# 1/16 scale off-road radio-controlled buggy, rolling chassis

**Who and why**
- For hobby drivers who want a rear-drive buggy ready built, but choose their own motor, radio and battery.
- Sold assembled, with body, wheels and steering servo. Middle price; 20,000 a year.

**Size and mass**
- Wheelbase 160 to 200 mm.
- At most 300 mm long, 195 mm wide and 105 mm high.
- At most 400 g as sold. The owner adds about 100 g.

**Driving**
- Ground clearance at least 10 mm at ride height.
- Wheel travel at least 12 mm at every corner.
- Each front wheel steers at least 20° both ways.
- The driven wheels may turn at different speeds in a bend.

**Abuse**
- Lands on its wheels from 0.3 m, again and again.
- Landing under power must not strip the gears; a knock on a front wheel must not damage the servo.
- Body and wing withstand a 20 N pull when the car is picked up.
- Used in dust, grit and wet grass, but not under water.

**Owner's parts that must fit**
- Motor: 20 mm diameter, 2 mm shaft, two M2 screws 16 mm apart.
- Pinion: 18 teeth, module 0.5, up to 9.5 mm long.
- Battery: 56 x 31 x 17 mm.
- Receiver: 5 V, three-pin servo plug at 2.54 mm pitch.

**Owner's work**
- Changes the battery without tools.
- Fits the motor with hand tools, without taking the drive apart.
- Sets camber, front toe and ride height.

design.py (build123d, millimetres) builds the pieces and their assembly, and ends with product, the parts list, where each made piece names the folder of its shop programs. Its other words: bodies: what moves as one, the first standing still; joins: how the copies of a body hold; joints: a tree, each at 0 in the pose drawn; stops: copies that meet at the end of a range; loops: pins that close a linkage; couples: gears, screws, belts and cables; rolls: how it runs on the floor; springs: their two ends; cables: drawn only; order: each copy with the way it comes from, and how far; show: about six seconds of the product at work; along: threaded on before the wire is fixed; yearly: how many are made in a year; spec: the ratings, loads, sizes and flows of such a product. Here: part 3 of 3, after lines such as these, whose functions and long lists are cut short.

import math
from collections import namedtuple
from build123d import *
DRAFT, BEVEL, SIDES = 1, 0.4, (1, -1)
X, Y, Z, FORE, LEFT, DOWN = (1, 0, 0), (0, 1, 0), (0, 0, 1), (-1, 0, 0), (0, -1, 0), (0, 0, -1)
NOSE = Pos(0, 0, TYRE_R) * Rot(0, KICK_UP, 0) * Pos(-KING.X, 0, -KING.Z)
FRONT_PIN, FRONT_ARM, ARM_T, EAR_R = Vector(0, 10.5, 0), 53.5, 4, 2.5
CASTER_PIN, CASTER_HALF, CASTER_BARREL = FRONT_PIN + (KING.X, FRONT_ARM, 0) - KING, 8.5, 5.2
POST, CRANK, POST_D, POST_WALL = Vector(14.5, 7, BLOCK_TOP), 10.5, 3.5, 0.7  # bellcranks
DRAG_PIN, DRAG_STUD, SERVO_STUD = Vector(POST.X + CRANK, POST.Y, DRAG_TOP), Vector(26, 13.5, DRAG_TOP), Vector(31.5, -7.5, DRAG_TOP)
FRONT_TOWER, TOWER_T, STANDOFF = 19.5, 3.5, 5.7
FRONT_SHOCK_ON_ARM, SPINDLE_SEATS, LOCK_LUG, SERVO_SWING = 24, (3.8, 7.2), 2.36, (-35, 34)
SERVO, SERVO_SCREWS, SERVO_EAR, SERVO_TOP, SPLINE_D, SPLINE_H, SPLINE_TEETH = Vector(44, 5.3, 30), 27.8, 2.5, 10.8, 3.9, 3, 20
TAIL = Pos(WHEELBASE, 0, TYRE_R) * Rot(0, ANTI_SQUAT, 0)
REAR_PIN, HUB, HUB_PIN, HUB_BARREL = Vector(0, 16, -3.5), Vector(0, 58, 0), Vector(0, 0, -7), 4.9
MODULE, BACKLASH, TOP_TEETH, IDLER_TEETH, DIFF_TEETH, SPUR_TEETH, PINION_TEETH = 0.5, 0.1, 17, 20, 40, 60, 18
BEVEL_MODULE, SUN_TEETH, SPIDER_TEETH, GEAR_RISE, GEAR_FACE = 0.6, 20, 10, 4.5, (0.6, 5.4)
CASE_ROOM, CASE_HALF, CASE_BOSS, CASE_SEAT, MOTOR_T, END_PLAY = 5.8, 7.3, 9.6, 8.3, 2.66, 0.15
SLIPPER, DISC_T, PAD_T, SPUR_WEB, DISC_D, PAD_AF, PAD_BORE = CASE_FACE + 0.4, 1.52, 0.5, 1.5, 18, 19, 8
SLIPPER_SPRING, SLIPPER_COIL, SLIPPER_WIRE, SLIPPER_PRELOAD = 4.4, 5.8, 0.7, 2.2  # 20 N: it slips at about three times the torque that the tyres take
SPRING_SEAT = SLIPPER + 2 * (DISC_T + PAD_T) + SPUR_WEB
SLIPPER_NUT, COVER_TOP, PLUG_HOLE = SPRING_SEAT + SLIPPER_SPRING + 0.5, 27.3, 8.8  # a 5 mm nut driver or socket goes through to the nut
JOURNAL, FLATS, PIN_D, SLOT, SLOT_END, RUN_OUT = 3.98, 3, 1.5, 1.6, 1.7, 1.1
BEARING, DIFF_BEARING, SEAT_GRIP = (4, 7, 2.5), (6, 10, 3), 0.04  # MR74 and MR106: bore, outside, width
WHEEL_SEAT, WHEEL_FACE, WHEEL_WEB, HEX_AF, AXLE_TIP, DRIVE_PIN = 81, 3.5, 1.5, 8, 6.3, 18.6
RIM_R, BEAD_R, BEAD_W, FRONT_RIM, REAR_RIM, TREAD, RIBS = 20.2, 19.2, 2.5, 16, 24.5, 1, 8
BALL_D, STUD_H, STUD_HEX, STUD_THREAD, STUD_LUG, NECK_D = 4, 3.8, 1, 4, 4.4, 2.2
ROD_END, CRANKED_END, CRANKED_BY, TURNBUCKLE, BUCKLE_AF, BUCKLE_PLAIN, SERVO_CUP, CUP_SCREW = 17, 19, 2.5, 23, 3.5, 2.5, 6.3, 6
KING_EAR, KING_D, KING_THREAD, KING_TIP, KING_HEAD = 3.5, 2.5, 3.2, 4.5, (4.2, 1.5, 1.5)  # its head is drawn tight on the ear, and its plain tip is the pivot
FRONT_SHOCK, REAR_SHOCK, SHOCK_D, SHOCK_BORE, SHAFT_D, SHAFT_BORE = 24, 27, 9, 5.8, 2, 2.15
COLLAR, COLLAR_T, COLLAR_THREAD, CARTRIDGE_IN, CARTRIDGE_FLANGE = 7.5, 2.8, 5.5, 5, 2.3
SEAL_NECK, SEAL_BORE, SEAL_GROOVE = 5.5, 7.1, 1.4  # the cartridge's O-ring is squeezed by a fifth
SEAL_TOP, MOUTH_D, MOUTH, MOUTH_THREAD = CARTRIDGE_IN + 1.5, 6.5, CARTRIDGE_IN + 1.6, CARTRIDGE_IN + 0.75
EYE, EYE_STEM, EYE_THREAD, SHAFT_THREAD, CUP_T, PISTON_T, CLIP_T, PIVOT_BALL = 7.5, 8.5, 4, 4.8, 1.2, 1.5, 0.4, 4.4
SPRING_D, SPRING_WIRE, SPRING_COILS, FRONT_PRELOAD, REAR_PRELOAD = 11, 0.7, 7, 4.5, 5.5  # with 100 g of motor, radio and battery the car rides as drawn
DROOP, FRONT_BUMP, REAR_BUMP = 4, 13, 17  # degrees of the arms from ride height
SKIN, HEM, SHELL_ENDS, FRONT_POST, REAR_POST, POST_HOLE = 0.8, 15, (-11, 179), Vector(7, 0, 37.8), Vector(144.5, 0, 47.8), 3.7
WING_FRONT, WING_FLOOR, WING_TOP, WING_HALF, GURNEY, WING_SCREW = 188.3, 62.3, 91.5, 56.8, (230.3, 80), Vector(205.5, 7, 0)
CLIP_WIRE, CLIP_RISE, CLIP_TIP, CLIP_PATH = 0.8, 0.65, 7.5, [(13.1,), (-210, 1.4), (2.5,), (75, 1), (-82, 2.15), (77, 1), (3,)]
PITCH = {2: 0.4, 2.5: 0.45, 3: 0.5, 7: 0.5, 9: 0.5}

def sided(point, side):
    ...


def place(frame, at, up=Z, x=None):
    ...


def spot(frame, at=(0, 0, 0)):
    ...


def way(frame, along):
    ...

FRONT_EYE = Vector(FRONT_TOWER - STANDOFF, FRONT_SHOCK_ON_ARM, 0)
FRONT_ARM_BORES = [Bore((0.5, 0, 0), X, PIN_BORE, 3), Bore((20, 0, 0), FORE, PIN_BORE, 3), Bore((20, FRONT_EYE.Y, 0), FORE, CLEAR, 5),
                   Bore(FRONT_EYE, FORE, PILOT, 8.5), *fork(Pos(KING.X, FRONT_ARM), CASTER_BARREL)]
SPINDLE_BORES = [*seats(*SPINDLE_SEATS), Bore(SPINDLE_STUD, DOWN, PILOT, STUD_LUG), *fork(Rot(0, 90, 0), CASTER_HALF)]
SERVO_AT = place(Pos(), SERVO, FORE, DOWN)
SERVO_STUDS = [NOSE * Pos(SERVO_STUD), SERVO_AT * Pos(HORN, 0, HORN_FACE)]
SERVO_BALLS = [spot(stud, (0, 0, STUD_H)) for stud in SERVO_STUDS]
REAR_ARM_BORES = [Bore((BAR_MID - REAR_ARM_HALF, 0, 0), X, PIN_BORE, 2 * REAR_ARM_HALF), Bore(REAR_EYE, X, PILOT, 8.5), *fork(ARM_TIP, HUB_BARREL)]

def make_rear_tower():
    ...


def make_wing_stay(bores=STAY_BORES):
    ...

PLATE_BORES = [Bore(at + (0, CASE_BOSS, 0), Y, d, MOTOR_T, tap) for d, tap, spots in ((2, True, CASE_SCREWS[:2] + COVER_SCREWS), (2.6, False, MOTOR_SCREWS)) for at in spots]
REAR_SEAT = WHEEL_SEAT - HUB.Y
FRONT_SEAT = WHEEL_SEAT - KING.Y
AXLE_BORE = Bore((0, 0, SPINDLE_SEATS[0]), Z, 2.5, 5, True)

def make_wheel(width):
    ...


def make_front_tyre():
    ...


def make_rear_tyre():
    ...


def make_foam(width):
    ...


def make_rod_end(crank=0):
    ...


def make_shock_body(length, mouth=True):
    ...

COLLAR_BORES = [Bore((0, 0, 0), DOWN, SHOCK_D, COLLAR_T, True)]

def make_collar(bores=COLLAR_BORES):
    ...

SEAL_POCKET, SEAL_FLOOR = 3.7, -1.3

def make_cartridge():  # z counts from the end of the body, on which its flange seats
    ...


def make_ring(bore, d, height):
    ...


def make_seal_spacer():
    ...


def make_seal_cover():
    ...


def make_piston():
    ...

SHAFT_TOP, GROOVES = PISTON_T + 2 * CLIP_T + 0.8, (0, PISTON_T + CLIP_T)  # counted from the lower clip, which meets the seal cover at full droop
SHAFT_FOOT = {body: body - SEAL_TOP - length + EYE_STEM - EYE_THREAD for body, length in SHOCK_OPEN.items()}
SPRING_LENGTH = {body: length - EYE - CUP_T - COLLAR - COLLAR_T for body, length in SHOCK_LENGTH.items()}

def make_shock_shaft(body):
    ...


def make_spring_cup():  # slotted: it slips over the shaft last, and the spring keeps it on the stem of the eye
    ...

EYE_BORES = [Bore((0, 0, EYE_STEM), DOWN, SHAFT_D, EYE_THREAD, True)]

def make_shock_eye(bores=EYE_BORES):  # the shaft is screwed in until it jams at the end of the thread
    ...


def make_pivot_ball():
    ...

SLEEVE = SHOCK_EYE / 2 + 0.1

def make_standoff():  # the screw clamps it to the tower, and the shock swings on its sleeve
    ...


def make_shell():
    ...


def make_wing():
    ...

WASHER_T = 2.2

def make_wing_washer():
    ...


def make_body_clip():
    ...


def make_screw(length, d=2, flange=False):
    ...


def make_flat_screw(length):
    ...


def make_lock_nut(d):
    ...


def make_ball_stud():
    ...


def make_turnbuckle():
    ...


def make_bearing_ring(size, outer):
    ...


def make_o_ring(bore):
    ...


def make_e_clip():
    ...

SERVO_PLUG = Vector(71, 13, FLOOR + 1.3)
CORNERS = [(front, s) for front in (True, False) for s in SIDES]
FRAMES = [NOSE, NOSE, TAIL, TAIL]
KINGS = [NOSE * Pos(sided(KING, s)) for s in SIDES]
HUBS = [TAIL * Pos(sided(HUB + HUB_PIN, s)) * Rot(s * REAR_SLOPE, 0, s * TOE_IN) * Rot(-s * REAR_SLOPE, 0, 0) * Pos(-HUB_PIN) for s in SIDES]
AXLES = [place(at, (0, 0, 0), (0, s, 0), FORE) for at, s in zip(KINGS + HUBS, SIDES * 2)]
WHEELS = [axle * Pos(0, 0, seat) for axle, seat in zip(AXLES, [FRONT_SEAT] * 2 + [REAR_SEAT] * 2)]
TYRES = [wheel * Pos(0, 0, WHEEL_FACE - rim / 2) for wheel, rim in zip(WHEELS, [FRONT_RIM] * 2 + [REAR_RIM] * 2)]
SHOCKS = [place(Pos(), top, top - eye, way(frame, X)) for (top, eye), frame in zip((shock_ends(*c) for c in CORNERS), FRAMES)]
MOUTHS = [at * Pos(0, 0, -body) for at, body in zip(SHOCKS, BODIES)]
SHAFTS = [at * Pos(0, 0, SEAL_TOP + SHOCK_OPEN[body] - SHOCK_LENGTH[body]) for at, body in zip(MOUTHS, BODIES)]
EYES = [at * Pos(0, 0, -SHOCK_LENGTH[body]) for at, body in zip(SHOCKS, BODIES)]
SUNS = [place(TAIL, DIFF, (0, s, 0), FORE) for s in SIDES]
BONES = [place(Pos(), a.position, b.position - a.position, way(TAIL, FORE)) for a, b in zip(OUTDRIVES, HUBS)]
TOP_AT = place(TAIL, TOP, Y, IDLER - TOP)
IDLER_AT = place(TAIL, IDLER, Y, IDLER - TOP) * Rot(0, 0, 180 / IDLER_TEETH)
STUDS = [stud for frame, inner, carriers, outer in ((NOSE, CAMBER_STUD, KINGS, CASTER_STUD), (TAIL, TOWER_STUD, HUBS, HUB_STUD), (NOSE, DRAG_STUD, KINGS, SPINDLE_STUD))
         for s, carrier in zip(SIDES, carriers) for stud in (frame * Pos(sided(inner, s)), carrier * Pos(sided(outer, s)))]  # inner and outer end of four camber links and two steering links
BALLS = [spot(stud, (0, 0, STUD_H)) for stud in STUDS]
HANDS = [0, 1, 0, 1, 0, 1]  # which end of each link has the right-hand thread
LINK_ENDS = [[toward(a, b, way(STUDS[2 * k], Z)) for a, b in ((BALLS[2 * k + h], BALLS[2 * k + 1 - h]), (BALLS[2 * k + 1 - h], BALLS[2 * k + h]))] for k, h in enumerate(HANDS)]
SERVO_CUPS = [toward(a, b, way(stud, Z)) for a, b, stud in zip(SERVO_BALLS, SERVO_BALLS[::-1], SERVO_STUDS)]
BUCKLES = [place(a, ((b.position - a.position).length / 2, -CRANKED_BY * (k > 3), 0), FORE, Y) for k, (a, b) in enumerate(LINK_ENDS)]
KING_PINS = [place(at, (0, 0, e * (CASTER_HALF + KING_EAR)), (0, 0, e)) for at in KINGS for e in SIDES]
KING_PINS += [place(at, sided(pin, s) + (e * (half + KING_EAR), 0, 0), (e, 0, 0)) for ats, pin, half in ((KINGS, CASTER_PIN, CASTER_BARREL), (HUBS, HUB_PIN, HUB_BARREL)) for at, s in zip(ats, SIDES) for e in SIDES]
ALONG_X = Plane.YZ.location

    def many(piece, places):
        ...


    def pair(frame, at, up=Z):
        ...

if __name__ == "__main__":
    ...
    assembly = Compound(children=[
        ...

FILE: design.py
        *many(make_bearing_ring(DIFF_BEARING, False), [at * Pos(0, 0, CASE_ROOM) for at in SUNS]),  # Diff bearing inner
        *many(make_bearing_ring(DIFF_BEARING, True), [at * Pos(0, 0, CASE_ROOM) for at in SUNS]),  # Diff bearing outer
        TAIL * make_rear_tower(),  # Rear tower-1

        *many(make_wing_stay(), pair(Pos(), (0, WING_SCREW.Y, 0))),  # Wing stay
        Pos() * make_wing(),  # Wing-1
        Pos(WING_SCREW.X, 0, WING_FLOOR) * make_wing_washer(),  # Wing washer-1
        *many(make_flat_screw(8), pair(Pos(0, 0, WING_FLOOR + WASHER_T), WING_SCREW)),  # Wing screw
        *many(make_ball_stud(), STUDS + SERVO_STUDS),  # Ball stud
        *many(make_turnbuckle(), BUCKLES),  # Turnbuckle
        *many(make_rod_end(), [end for ends in LINK_ENDS[:4] for end in ends]),  # Rod end
        *many(make_rod_end(-1), [a for a, b in LINK_ENDS[4:]]),  # Cranked end RH
        *many(make_rod_end(1), [b for a, b in LINK_ENDS[4:]]),  # Cranked end LH
        *many(make_shock_body(FRONT_SHOCK), SHOCKS[:2]),  # Front shock body
        *many(make_shock_body(REAR_SHOCK), SHOCKS[2:]),  # Rear shock body
        *many(make_shock_shaft(FRONT_SHOCK), SHAFTS[:2]),  # Front shock shaft
        *many(make_shock_shaft(REAR_SHOCK), SHAFTS[2:]),  # Rear shock shaft

        *many(make_ring(SPRING_D - 2 * SPRING_WIRE, SPRING_D, SPRING_LENGTH[FRONT_SHOCK]), [at * Pos(0, 0, EYE + CUP_T) for at in EYES[:2]]),  # Front spring
        *many(make_ring(SPRING_D - 2 * SPRING_WIRE, SPRING_D, SPRING_LENGTH[REAR_SHOCK]), [at * Pos(0, 0, EYE + CUP_T) for at in EYES[2:]]),  # Rear spring

        *many(make_collar(), [at * Pos(0, 0, -COLLAR) for at in SHOCKS]),  # Collar
        *many(make_cartridge(), MOUTHS),  # Cartridge
        *many(make_o_ring(SEAL_NECK), [at * Pos(0, 0, SEAL_GROOVE / 2) for at in MOUTHS]),  # Cartridge seal
        *many(make_o_ring(2), [at * Pos(0, 0, SEAL_FLOOR + z) for at in MOUTHS for z in (0.55, 3.25)]),  # Shaft seal
        *many(make_seal_spacer(), [at * Pos(0, 0, SEAL_FLOOR + 1.15) for at in MOUTHS]),  # Seal spacer
        *many(make_seal_cover(), MOUTHS),  # Seal cover
        *many(make_piston(), [at * Pos(0, 0, CLIP_T) for at in SHAFTS]),  # Piston
        *many(make_e_clip(), [at * Pos(0, 0, z) for at in SHAFTS for z in GROOVES]),  # Piston clip
        *many(make_spring_cup(), [at * Pos(0, 0, EYE) for at in EYES]),  # Spring cup
        *many(make_shock_eye(), EYES),  # Shock eye
        *many(make_pivot_ball(), [at * ALONG_X for at in EYES]),  # Pivot ball
        *many(make_standoff(), [at * ALONG_X for at in SHOCKS]),  # Standoff
        *many(make_screw(14), [place(at, (STANDOFF + TOWER_T, 0, 0), X) for at in SHOCKS]),  # Shock screw
        *many(make_lock_nut(2), [place(at, (-SLEEVE, 0, 0), FORE) for at in SHOCKS]),  # Shock nut
        *many(make_screw(14), [place(at, (20 - FRONT_EYE.X, 0, 0), X) for at in EYES[:2]]),  # Front eye screw
        *many(make_screw(10, flange=True), [place(at, (-PIVOT_BALL / 2, 0, 0), FORE) for at in EYES[2:]]),  # Rear eye screw
        *many(make_wheel(FRONT_RIM), WHEELS[:2]),  # Front wheel
        *many(make_wheel(REAR_RIM), WHEELS[2:]),  # Rear wheel
        *many(make_foam(FRONT_RIM), TYRES[:2]),  # Front foam
        *many(make_foam(REAR_RIM), TYRES[2:]),  # Rear foam
        *many(make_front_tyre(), TYRES[:2]),  # Front tyre
        *many(make_rear_tyre(), TYRES[2:]),  # Rear tyre
        *many(make_lock_nut(3), [at * Pos(0, 0, WHEEL_WEB) for at in WHEELS]),  # Wheel nut
        Pos() * make_shell(),  # Shell-1
        *many(make_body_clip(), [Pos(post + (0, 0, CLIP_RISE)) for post in (FRONT_POST, REAR_POST)]),  # Body clip
    ])

# ---- The product

NYLON, FILLED, ACETAL, ALLOY, HARD_ALLOY = "PA6", "PA6-GF30", "acetal (POM)", "aluminium 5052-H32", "aluminium 6061-T6"
SHAFT_STEEL, BOLT_STEEL, WIRE_STEEL, STAINLESS = "alloy steel 42CrMo4", "bolt steel 23MnB4", "cold-heading steel C10C", "stainless steel 304"
GREY, PALE, BLACK = "#8c8e91 plastic", "#d9d9d9 plastic", "black plastic"
NAMES = ["front right", "front left", "rear right", "rear left"]
LINKS = [f"{name} camber link" for name in NAMES] + ["right steering link", "left steering link"]
SAVER_RINGS = ["Saver ring", "Middle saver ring", "Outer saver ring"]
BUMP, BEND_RISE = [FRONT_BUMP, FRONT_BUMP, REAR_BUMP, REAR_BUMP], 3


def copies(name, *numbers):
    return [f"{name}-{n}" for n in numbers]


def span(name, first, last):
    return copies(name, *range(first, last + 1))


def thread(d, start, end, male=True):
    return {"male": male, "d": d, "pitch": PITCH[d], "from": (0, 0, start), "to": (0, 0, end)}


def tapped(bores):
    return [{"male": False, "d": d, "pitch": PITCH[d], "from": at, "to": Vector(at) + Vector(along) * depth} for at, along, d, depth, tap in bores if tap]


def made(name, material=FILLED, finish=GREY, threads=(), **more):
    return {name: {"folder": name.lower().replace(" ", "_"), "material": material, "finish": finish, "threads": list(threads), **more}}


def bought(name, kind, **more):
    return {name: {"bought": kind, **more}}


def forming(d, start, end):
    """A steel thread that forms its mate in nylon, and so stays where it is set."""
    return {**thread(d, start, end), "pitch": -PITCH[d]}


def forming_screw(name, length, head="button head"):
    return bought(name, f"thread-forming {head} socket screw M2x{length}", material="steel", finish="blackened steel", threads=[forming(2, -1.24 * (head == "countersunk"), -length)])


def machine_screw(name, d, length, lock=" with locking patch", head="button head"):
    return bought(name, f"{head} socket screw M{d}x{length}{lock}", material="steel", finish="blackened steel", threads=[thread(d, 0, -length)])


def put(names, along=None, travel=12, frame=Pos()):
    names = [names] if isinstance(names, str) else names
    return {"put": names, "from": way(frame, along), "travel": travel} if along else {"put": names}


def hinge(name, on, frame, axis=Z, at=(0, 0, 0), kind="hinge", **more):
    return {"name": name, "type": kind, "on": on, "moves": name, "at": spot(frame, at), "axis": way(frame, axis), **more}


def shock_copies(c):
    end, n = ("Front", c + 1) if c < 2 else ("Rear", c - 1)
    return f"{end} shock body-{n}", f"{end} shock shaft-{n}", f"{end} spring-{n}", f"{end} eye screw-{n}", f"{end} arm-{n}"


def wheel_copies(c):
    end, n = ("Front", c + 1) if c < 2 else ("Rear", c - 1)
    return f"{end} wheel-{n}", f"{end} tyre-{n}", f"{end} foam-{n}", f"{end} axle-{n}"


def link_copies(k):
    ends = span("Rod end", 2 * k + 1, 2 * k + 2) if k < 4 else [f"Cranked end {hand}-{k - 3}" for hand in ("RH", "LH")]
    return [*ends, f"Turnbuckle-{k + 1}"]


def arms(right, left):
    return {f"{name} arm": angle for name, angle in zip(NAMES, (right, left) * 2)}


def bearing(n, kind="Bearing"):
    return [f"{kind} inner-{n}", f"{kind} outer-{n}"]


bodies = {"frame": [], "top shaft": ["Top shaft-1", "Slipper plate-1", "Slipper spring-1", "Slipper washer-1", "Slipper nut-1", *span("Bearing inner", 9, 10)],
          "pressure plate": ["Slipper plate-2"], "slipper": ["Spur gear-1", *span("Slipper pad", 1, 2)], "idler": ["Idler-1", "Idler shaft-1", *span("Bearing inner", 11, 12)],
          "differential": ["Differential gear-1", *span("Cross pin", 1, 2), "Centre pin-1"], "right bellcrank": ["Bellcrank-1"], "left bellcrank": ["Bellcrank-2"],
          "steering": ["Servo shaft-1", "Saver hub-1", *[f"{ring}-1" for ring in SAVER_RINGS], "Saver arm-1", "Saver screw-1", "Ball stud-14"], "servo link": [*span("Servo cup", 1, 2), "Cup screw-1"],
          "drag link": ["Drag link-1", *span("Link screw", 1, 2), *copies("Ball stud", 9, 11, 13)]}
joints = [hinge("top shaft", "frame", TOP_AT), hinge("slipper", "top shaft", TOP_AT, holds_by=["Slipper pad-2", "Slipper plate-2"]),
          hinge("pressure plate", "top shaft", TOP_AT, at=(0, 0, SPRING_SEAT - DISC_T / 2), kind="slide", range=[0, 0.3]),  # it floats on the flats, with no stop but its spring
          hinge("idler", "frame", IDLER_AT), hinge("differential", "frame", SUNS[0]),
          # In a bend the caster presses the inner wheel down, and so its arm up
          hinge("steering", "frame", SERVO_AT, at=(0, 0, SERVO_TOP), range=SERVO_SWING, holds_by=["Servo shaft-1", "Servo-1"], after=arms(BEND_RISE, BEND_RISE)),
          hinge("right bellcrank", "frame", NOSE, at=POST), hinge("left bellcrank", "frame", NOSE, at=sided(POST, -1)), hinge("drag link", "right bellcrank", NOSE, at=DRAG_PIN),
          hinge("servo link", "drag link", SERVO_STUDS[0], at=(0, 0, STUD_H), kind="ball")]
loops = [{"between": ["drag link", "left bellcrank"], "at": spot(NOSE, sided(DRAG_PIN, -1)), "axis": way(NOSE, Z)},
         {"type": "ball", "between": ["servo link", "steering"], "at": SERVO_BALLS[1]}]
couples = [{"follows": "idler", "drive": "top shaft", "ratio": -TOP_TEETH / IDLER_TEETH, "between": ["Idler-1", "Top shaft-1"]},
           {"follows": "differential", "drive": "idler", "ratio": -IDLER_TEETH / DIFF_TEETH, "between": ["Differential gear-1", "Idler-1"]},
           *[{"follows": f"spider {i}", "drive": "right sun", "ratio": -SUN_TEETH / SPIDER_TEETH, "between": [f"Spider gear-{i}", "Sun gear-1"]} for i in (1, 2)],
           {"follows": "left sun", "drive": "spider 1", "ratio": SPIDER_TEETH / SUN_TEETH, "between": ["Sun gear-2", "Spider gear-1"]}]
joins = [["Idler-1", "Idler shaft-1", "press"], *[[pin, "Differential gear-1", "press"] for pin in bodies["differential"][1:]], ["Cover plug-1", "Gear cover-1", "snap"],
         ["Servo cup-1", "Ball stud-13", "snap"],
         ["Battery strap-1", "Right guard-1", "snap"], ["Battery strap-1", "Left guard-1", "snap"], ["Body clip-1", "Bulkhead-1", "snap"], ["Body clip-2", "Arched brace-1", "snap"]]
springs = [{"copy": "Slipper spring-1", "from": ["pressure plate", spot(TOP_AT, (0, 0, SPRING_SEAT))], "to": ["top shaft", spot(TOP_AT, (0, 0, SPRING_SEAT + SLIPPER_SPRING))]}]
stops = [{"joint": "steering", "at": at, "between": [f"{side} caster block-1", f"Spindle-{n}"]} for n, side, at in zip((2, 1), ("Left", "Right"), SERVO_SWING)]
groups = []

for c, (name, (front, s), frame) in enumerate(zip(NAMES, CORNERS, FRAMES)):
    n, two, side = c + 1, (2 * c + 1, 2 * c + 2), name.split()[1]
    body, shaft, spring, eye_screw, arm = shock_copies(c)
    wheel, tyre, foam, axle = wheel_copies(c)
    carrier, upright = (f"Spindle-{n}", f"{side.title()} caster block-1") if front else (f"Rear hub-{c - 1}",) * 2
    bodies |= {f"{name} arm": [arm, eye_screw, f"Pivot ball-{n}", *span("King pin", 2 * c + 5, 2 * c + 6)], f"{name} upright": [upright, f"Ball stud-{2 * n}"],
               f"{name} wheel": [wheel, tyre, foam, axle, f"Wheel nut-{n}"],
               f"{name} shock": [body, spring, *[f"{p}-{n}" for p in ("Collar", "Cartridge", "Cartridge seal", "Seal spacer", "Seal cover")], *copies("Shaft seal", *two)],
               f"{name} shock shaft": [shaft, *[f"{p}-{n}" for p in ("Piston", "Spring cup", "Shock eye")], *copies("Piston clip", *two)]}
    joints += [hinge(f"{name} arm", "frame", frame, (s, 0, 0), sided(FRONT_PIN if front else REAR_PIN, s), range=[-DROOP, BUMP[c]], holds_by=[spring, f"Spring cup-{n}"], lifted=True),
               hinge(f"{name} upright", f"{name} arm", (KINGS + HUBS)[c], X, sided(CASTER_PIN if front else HUB_PIN, s)),
               hinge(f"{name} shock shaft", f"{name} arm", EYES[c], X), hinge(f"{name} shock", f"{name} shock shaft", SHAFTS[c], kind="slide")]
    if front:
        bodies[f"{name} spindle"] = [carrier, f"Ball stud-{10 + 2 * c}", *copies("Bearing outer", *two), *copies("King pin", *two)]
        bodies[f"{name} wheel"] += [f"Axle screw-{n}", *copies("Bearing inner", *two)]
        joints += [hinge(f"{name} spindle", f"{name} upright", KINGS[c]), hinge(f"{name} wheel", f"{name} spindle", KINGS[c], Y)]
    else:
        i = c - 1
        bodies[f"{name} upright"] += copies("Bearing outer", *two)
        bodies[f"{name} wheel"] += [f"Wheel hex-{i}", f"Drive pin-{i}"]
        bodies |= {f"{side} sun": [f"Sun gear-{i}", f"Outdrive-{i}", f"Diff bearing inner-{i}"], f"{side} dogbone": [f"Dogbone-{i}", *span("Dogbone pin", 2 * i - 1, 2 * i)], f"spider {i}": [f"Spider gear-{i}"],
                   f"{name} bearings": copies("Bearing inner", *two)}
        joints += [hinge(f"{name} bearings", f"{name} upright", HUBS[i - 1], Y), hinge(f"{name} wheel", f"{name} bearings", HUBS[i - 1], Y), hinge(f"{side} sun", "differential", SUNS[0]),
                   hinge(f"spider {i}", "differential", SUNS[0], (s, 0, 0)), hinge(f"{side} dogbone", f"{side} sun", BONES[i - 1], kind="ball")]
        loops += [{"type": "slot", "between": [f"{name} wheel", f"{side} dogbone"], "at": AXLES[c].position, "axis": way(AXLES[c], X), "along": way(AXLES[c], Z)}]  # a ball in a cup, its pin in two slots
        couples += [{"follows": follows, "drive": drive, "ratio": 1, "between": [axle, f"Dogbone pin-{2 * i}"]} for follows, drive in ((f"{name} bearings", "differential"), (f"{name} wheel", f"{side} sun"))]
        joins += [[pin, f"Dogbone-{i}", "press"] for pin in span("Dogbone pin", 2 * i - 1, 2 * i)] + [[f"Diff bearing outer-{i}", f"{side.title()} case-1", "press"]]
        joins += [[ring, f"{side.title()} case-1", "press"] for ring in copies("Bearing outer", 8 + i, 10 + i)]
    loops += [{"between": [f"{name} shock", "frame"], "at": SHOCKS[c].position, "axis": way(frame, X)}]
    stops += [{"joint": f"{name} arm", "at": -DROOP, "between": [f"Piston clip-{two[0]}", f"Seal cover-{n}"]}, {"joint": f"{name} arm", "at": BUMP[c], "between": [f"Spring cup-{n}", f"Cartridge-{n}"]}]
    springs += [{"copy": spring, "from": [f"{name} shock shaft", spot(EYES[c], (0, 0, EYE + CUP_T))], "to": [f"{name} shock", spot(SHOCKS[c], (0, 0, -COLLAR - COLLAR_T))]}]
    joins += [[tyre, wheel, "glue"], [f"Shock eye-{n}", f"Pivot ball-{n}", "snap"]]
    joins += [[clip, shaft, "snap"] for clip in copies("Piston clip", *two)]
    joins += [[ring, carrier, "press"] for ring in copies("Bearing outer", *two)]  # all bearings push in lightly, and are held between shoulders
    up = lambda names, along=DOWN, travel=30: put(names, along, travel, SHOCKS[c])
    cup = {"put": [f"Spring cup-{n}"], "path": [way(SHOCKS[c], move) for move in ((0, 0, 1.1), (-12, 0, 0))]}
    groups += [{"group": f"{name} piston", "steps": [put(shaft), up(f"Piston clip-{two[0]}", FORE, 5), up(f"Piston-{n}", Z, 5), up(f"Piston clip-{two[1]}", FORE, 5)]},
               {"group": f"{name} cartridge", "steps": [put(f"Cartridge-{n}"), *[up(p, Z, 8) for p in (f"Shaft seal-{two[0]}", f"Seal spacer-{n}", f"Shaft seal-{two[1]}", f"Seal cover-{n}", f"Cartridge seal-{n}")]]},
               {"group": f"{name} shock", "steps": [put(body), *[up(p) for p in (f"Collar-{n}", f"@{name} piston", f"@{name} cartridge", f"Shock eye-{n}", spring)], cup,
                                                    up(f"Pivot ball-{n}", X, 6), up(f"Standoff-{n}", X, 6)]},
               {"group": f"{name} tyre", "steps": [put(tyre), put(foam, Z, 30, WHEELS[c])]},
               {"group": f"{name} wheel", "steps": [put(wheel), put(f"@{name} tyre", Z, 30, WHEELS[c])]},
               {"group": f"{name} hub", "steps": [put(carrier), put(bearing(two[0]), DOWN, 12, AXLES[c]), put(bearing(two[1]), Z, 5, AXLES[c])] + (
                   [put(axle, Z, 10, AXLES[c]), put(f"Axle screw-{n}", DOWN, 12, AXLES[c]), put(f"Ball stud-{10 + 2 * c}", Z, 6, NOSE)] if front else
                   [put(axle, DOWN, 35, AXLES[c]), put(f"Drive pin-{c - 1}", X, 10, AXLES[c]), put(f"Wheel hex-{c - 1}", Z, 14, AXLES[c]), put(f"Ball stud-{2 * n}", Z, 6, HUBS[c - 2])])}]

for k, name in enumerate(LINKS):
    right_hand, left_hand, buckle = bodies[name] = link_copies(k)
    inner, outer = ("frame", f"{NAMES[k]} upright") if k < 4 else ("drag link", f"{NAMES[k - 4]} spindle")
    joints += [hinge(name, inner, STUDS[2 * k], at=(0, 0, STUD_H), kind="ball")]
    loops += [{"type": "ball", "between": [name, outer], "at": BALLS[2 * k + 1]}]
    joins += [[(right_hand, left_hand)[HANDS[k]], f"Ball stud-{2 * k + 1}", "snap"]]  # the outer cup snaps on too, where the loop closes
    groups += [{"group": name, "steps": [put(buckle), put(right_hand, Z, 10, BUCKLES[k]), put(left_hand, DOWN, 10, BUCKLES[k])]}]

gearbox = [
    {"group": "differential", "steps": [put("Differential gear-1"), put("Centre pin-1", Y), put(span("Spider gear", 1, 2), Y), put("Cross pin-1", FORE, 9, TAIL), put("Cross pin-2", X, 9, TAIL),
                                        put("Sun gear-1", Y), put("Sun gear-2", LEFT)]},
    {"group": "idler", "steps": [put("Idler-1"), put("Idler shaft-1", Y, 16)]},
    *[{"group": f"{side} case", "steps": [put(f"{side.title()} case-1"), *[put(rings, (0, -s, 0)) for rings in (bearing(i, "Diff bearing"), bearing(8 + i), bearing(10 + i))]]}
      for i, side, s in ((1, "right", 1), (2, "left", -1))],
    *[{"group": f"dogbone {i}", "steps": [put(f"Dogbone-{i}"), put(span("Dogbone pin", 2 * i - 1, 2 * i), X, 8, TAIL)]} for i in (1, 2)],
    {"group": "gearbox", "steps": [
        put("@right case"), put("@differential", LEFT, 22), put("@idler", LEFT, 20), put("Top shaft-1", LEFT, 38), put("@left case", LEFT), put("Case screw-1", LEFT, 15),
        put("Motor plate-1", Y, 18), put("Plate screw-2", LEFT, 21), put("Outdrive-1", Y), put("Outdrive-2", LEFT),
        *[put(p, Y, 16) for p in ("Slipper plate-1", "Slipper pad-1", "Spur gear-1", "Slipper pad-2", "Slipper plate-2", "Slipper spring-1", "Slipper washer-1", "Slipper nut-1")]]},
    {"group": "rear tower", "steps": [put("Rear tower-1"), put(copies("Ball stud", 5, 7), Z, 6, TAIL), put(span("Wing stay", 1, 2), X, 6, TAIL), put(span("Tower screw", 9, 12), FORE, 10, TAIL)]},
    {"group": "drag link", "steps": [put("Drag link-1"), put(copies("Ball stud", 9, 11, 13), Z, 6, NOSE), put(span("Bellcrank", 1, 2), Z, 8, NOSE), put(span("Link screw", 1, 2), Z, 8, NOSE)]},
    {"group": "servo link", "steps": [put("Cup screw-1"), *[put(f"Servo cup-{n + 1}", FORE, 4, cup) for n, cup in enumerate(SERVO_CUPS)]]},
    {"group": "saver arm", "steps": [put("Saver arm-1"), put("Ball stud-14", FORE, 6)]},
    {"group": "servo", "steps": [put(["Servo-1", "Servo shaft-1"]), put(span("Servo mount", 1, 2), X, 18),
                                 *[put(p, FORE) for p in (span("Servo screw", 1, 2), "Saver hub-1", *[f"{ring}-1" for ring in SAVER_RINGS], "@saver arm", "Saver screw-1")]]}]

nose = lambda names, along=Z, travel=12: put(names, along, travel, NOSE)
tail = lambda names, along=Z, travel=12: put(names, along, travel, TAIL)

order = groups + gearbox + [
    put("Chassis-1"), put(["Right guard-1", "Left guard-1", *span("Side brace", 1, 2)], Z), put(span("Chassis screw", 1, 8) + span("Chassis screw", 11, 12), DOWN, 9),
    nose("Bumper-1"), nose("Pivot block-1"), nose("Front arm-1", Y), nose("Front arm-2", LEFT), nose("Pin brace-1"), nose(span("Hinge pin", 1, 2), FORE, 22),
    nose("Camber block-1"), nose(span("Nose screw", 1, 2), DOWN, 15), nose(span("Set screw", 1, 2)), nose(copies("Ball stud", 1, 3)), nose(span("Crank post", 1, 2)), nose("@drag link"),
    nose("Right caster block-1", Y), nose("Left caster block-1", LEFT), nose(copies("King pin", 5, 7), X), nose(copies("King pin", 6, 8), FORE), nose(copies("Ball stud", 2, 4)),
    nose("@front right hub", Y), nose("@front left hub", LEFT), nose(copies("King pin", 1, 3)), nose(copies("King pin", 2, 4), DOWN, 8), nose([f"@{LINKS[k]}" for k in (0, 1, 4, 5)], Z, 6),
    nose("@servo link", Z, 6), nose("Bulkhead-1"), nose(span("Post screw", 1, 2), Z, 17), nose(span("Tower screw", 13, 14)), put("@servo", X, 20),
    put(span("Chassis screw", 9, 10), DOWN, 9), put("Servo plug-1", Z),
    tail("Pivot bar-2"), tail(span("Rear hinge pin", 1, 2), X), tail(span("Rear arm", 1, 2), X, 18), tail("Pivot bar-1", X), tail("@gearbox"), tail(span("Chassis screw", 15, 18), DOWN, 9),
    put("Arched brace-1", FORE), put(span("Chassis screw", 13, 14), DOWN, 9), put("Plate screw-1", LEFT, 21), tail("@rear tower"), tail(span("Tower screw", 5, 8), FORE, 9),
    put("@dogbone 1", Y), put("@dogbone 2", LEFT), put("@rear right hub", Y), put("@rear left hub", LEFT), *[put(f"King pin-{n + 1}", Z, 9, KING_PINS[n]) for n in range(8, 12)],
    tail([f"@{LINKS[k]}" for k in (2, 3)], Z, 6), tail(["@rear right shock", "@rear left shock"], FORE, 6), tail(span("Shock screw", 3, 4), X, 15), tail(span("Shock nut", 3, 4), FORE, 5),
    tail(span("Rear eye screw", 1, 2), FORE), put("Battery strap-1", Z),
    # The gear cover comes off the built car, for the motor and its pinion
    {"put": ["Gear cover-1"], "path": [(0, 7.5, 0), (-5, 0, 4), (0, 7.5, 0), (-20, 0, 40)]}, put(span("Cover screw", 1, 2), Y, 6), put("Cover plug-1", Y, 4),
    nose("Front tower-1"), nose(span("Tower screw", 1, 4), FORE, 9), *[put(f"@{NAMES[c]} shock", Z, 8, SHOCKS[c]) for c in (0, 1)],
    nose(span("Shock screw", 1, 2), X, 15), nose(span("Shock nut", 1, 2), FORE, 5), nose(span("Front eye screw", 1, 2), X, 15),
    {"put": ["Shell-1"], "turn": {"at": FRONT_POST, "axis": Y, "angle": -12}, "path": [(0, 0, 4), (34, 0, 4), (0, 0, 45)]},
    put(span("Body clip", 1, 2), FORE), put("Wing-1", X, 30), put("Wing washer-1", Z), put(span("Wing screw", 1, 2), Z),
    *[put(p, Z, 30, WHEELS[c]) for c in range(4) for p in (f"@{NAMES[c]} wheel", f"Wheel nut-{c + 1}")]]

pieces, SERVO_KIND = {}, "micro servo 9 g, 5 V, 0.16 Nm, 20-tooth spline"
for entry in [
    made("Chassis", HARD_ALLOY, "aluminium"), made("Motor plate", ALLOY, "aluminium", tapped(PLATE_BORES)),
    made("Pin brace", ALLOY, "aluminium"), made("Slipper plate", "stainless steel 430", "stainless steel"), made("Slipper pad", "cork", "cork"),
    *[made(name) for name in ("Right guard", "Left guard", "Servo mount", "Side brace", "Arched brace", "Bellcrank", "Bulkhead", "Front tower", "Pivot bar", "Wheel hex", "Right case", "Left case", "Gear cover",
                              "Wing stay", "Pivot block", "Camber block", "Drag link", "Right caster block", "Left caster block", "Rear hub", "Rear tower", "Saver hub", "Saver arm")],
    made("Bumper", NYLON), made("Wing washer", NYLON, PALE), made("Battery strap", "TPE", "black rubber"), made("Cover plug", "TPE", "black rubber"),
    *[made(name, threads=tapped(bores)) for name, bores in (("Front arm", FRONT_ARM_BORES), ("Rear arm", REAR_ARM_BORES), ("Spindle", SPINDLE_BORES))],
    *[made(name, NYLON) for name in ("Rod end", "Cranked end RH", "Cranked end LH", "Servo cup")], made("Shock eye", NYLON, GREY, tapped(EYE_BORES)),
    *[made(name, ACETAL, PALE) for name in ("Spur gear", "Differential gear", "Piston", "Seal spacer", "Seal cover", "Pivot ball", "Spring cup")], made("Idler", NYLON, PALE),
    made("Sun gear", "zinc", "zinc"), made("Spider gear", "zinc", "zinc"), made("Crank post", "brass C260", "brass"),
    made("Top shaft", SHAFT_STEEL, "blackened steel", [thread(2.5, SLIPPER_NUT - 1.8 + RUN_OUT, SLIPPER_NUT + 3.3)]), made("Outdrive", SHAFT_STEEL, "blackened steel"), made("Dogbone", SHAFT_STEEL, "blackened steel"),
    made("Idler shaft", SHAFT_STEEL, "blackened steel"), made("Cross pin", SHAFT_STEEL, "blackened steel"),
    made("Rear axle", SHAFT_STEEL, "blackened steel", [thread(3, REAR_SEAT - 0.2 + RUN_OUT, REAR_SEAT + AXLE_TIP)]),
    made("Front axle", SHAFT_STEEL, "blackened steel", [thread(3, FRONT_SEAT + RUN_OUT, FRONT_SEAT + AXLE_TIP), *tapped([AXLE_BORE])]),
    made("Hinge pin", BOLT_STEEL, "zinc steel"), made("Standoff", WIRE_STEEL, "zinc steel"), made("King pin", BOLT_STEEL, "zinc steel", [thread(KING_D, -PITCH[KING_D], -KING_THREAD)]),
    *[entry for end, body in (("Front", FRONT_SHOCK), ("Rear", REAR_SHOCK)) for entry in (
        made(f"{end} shock body", ACETAL, BLACK, [thread(SHOCK_D, -COLLAR_THREAD, 4.5 - body), thread(7, SEAL_GROOVE - body, MOUTH_THREAD - body, False)]),
        made(f"{end} shock shaft", STAINLESS, "stainless steel", [thread(SHAFT_D, SHAFT_FOOT[body], SHAFT_FOOT[body] + SHAFT_THREAD)]),
        made(f"{end} spring", "spring steel", "zinc steel"), made(f"{end} wheel", "ABS", PALE), made(f"{end} tyre", "rubber NR", "#55575a rubber"), made(f"{end} foam", "foam", "grey foam"))],
    made("Collar", ACETAL, BLACK, tapped(COLLAR_BORES)), made("Cartridge", ACETAL, GREY, [thread(7, SEAL_GROOVE, CARTRIDGE_IN)]), made("Slipper spring", "spring steel", "steel"),
    made("Shell", "PC", PALE, flexible=True), made("Wing", "PC", PALE), made("Body clip", "spring steel", "zinc steel", flexible=True),
    *[made(ring, "spring steel", "blackened steel", flexible=True) for ring in SAVER_RINGS],
    *[forming_screw(name, length, "countersunk") for name, length in (("Chassis screw", 8), ("Nose screw", 14), ("Wing screw", 8))],
    *[forming_screw(name, length) for name, length in (("Post screw", 16), ("Tower screw", 8), ("Case screw", 14), ("Front eye screw", 14), ("Servo screw", 8))],
    *[forming_screw(name, length, "flanged") for name, length in (("Rear eye screw", 10), ("Link screw", 6))], machine_screw("Saver screw", 2, 10, head="flanged"),
    machine_screw("Shock screw", 2, 14, ""), machine_screw("Plate screw", 2, 20), machine_screw("Cover screw", 2, 5), machine_screw("Axle screw", 2.5, 4),
    bought("Ball stud", "model car ball stud, 4 mm ball, M2x4", material="steel", finish="zinc steel", threads=[forming(2, 0, -STUD_THREAD)]),
    bought("Turnbuckle", "model car turnbuckle M2.5x23, right and left hand", material="steel", finish="blackened steel", threads=[forming(2.5, s * BUCKLE_PLAIN, s * TURNBUCKLE / 2) for s in SIDES]),
    *[bought(name, f"{point} point set screw M2x{length}", material="steel", finish="blackened steel", threads=[forming(2, 0, -length)])
      for name, point, length in (("Set screw", "cone", 3), ("Cup screw", "flat", CUP_SCREW))], bought("Slipper washer", "ISO7089 M2.5"),
    bought("Servo", SERVO_KIND, material="ABS", finish=BLACK, grams=9), bought("Servo plug", "three-pin plug of the servo's lead, 2.54 mm pitch", material="PA6", finish=BLACK),
    bought("Servo shaft", SERVO_KIND, material="brass", finish="brass", threads=[thread(2, SERVO_TOP + SPLINE_H, SERVO_TOP + SPLINE_H - 5, False)]),
    bought("Shock nut", "ISO10511 M2"), bought("Slipper nut", "ISO10511 M2.5"), bought("Wheel nut", "ISO10511 M3"), bought("Piston clip", "DIN6799 1.5"),
    bought("Rear hinge pin", "hardened dowel ISO 8734 2x18", material="steel", finish="steel"), bought("Drive pin", "ISO2338 1.5x7"), bought("Centre pin", "ISO2338 2x10"),
    bought("Dogbone pin", "spring pin ISO 8752 1.5x6", material="spring steel", finish="blackened steel"), bought("Cartridge seal", "ORING 5.5x1"), bought("Shaft seal", "ORING 2x1"),
    *[bought(f"{name} {ring}", f"ball bearing {size}", material="steel", finish="steel") for name, size in (("Bearing", "MR74 4x7x2.5"), ("Diff bearing", "MR106 6x10x3")) for ring in ("inner", "outer")]]:
    pieces |= entry

product = {
    "name": "1/16 scale two-wheel-drive buggy, rolling chassis", "yearly": 20000, "pieces": pieces, "bodies": bodies, "joins": joins, "joints": joints, "loops": loops,
    "couples": couples, "stops": stops, "springs": springs, "order": order,
    "rolls": {"along": FORE, "wheels": [[f"{name} {'wheel' if c < 2 else 'bearings'}", wheel_copies(c)[1]] for c, name in enumerate(NAMES)], "driven_by": "rear right bearings"},
    "cables": [{"d": 1, "finish": "black rubber", "through": [["frame", SERVO + (14 + k, 6.1, 0), Y], ["frame", SERVO + (20, 11 - k, -6), X], ["frame", SERVO_PLUG - (0, k, 0), X]]}
               for k in (-1, 0, 1)],  # the servo's lead: ground, supply and signal, to the owner's receiver
    "show": [{"move": {"top shaft": -720}, "seconds": 2, "steady": True}, {"move": arms(BEND_RISE, BEND_RISE), "seconds": 0.3},
             *[{"move": {"steering": angle}, "seconds": seconds} for angle, seconds in ((30, 0.5), (-30, 1), (0, 0.5))],
             *[{"move": arms(*sides), "seconds": 0.6} for sides in ((0, 12), (12, 0), (0, 0))]],
    "spec": {"size": [263, 175, WING_TOP], "grams": 350, "volts": 5,
             "work": [{"drive": "steering", "by": "motor", "out": "right bellcrank", "travel": 44, "newtons": 40, "rated": 160}]}}
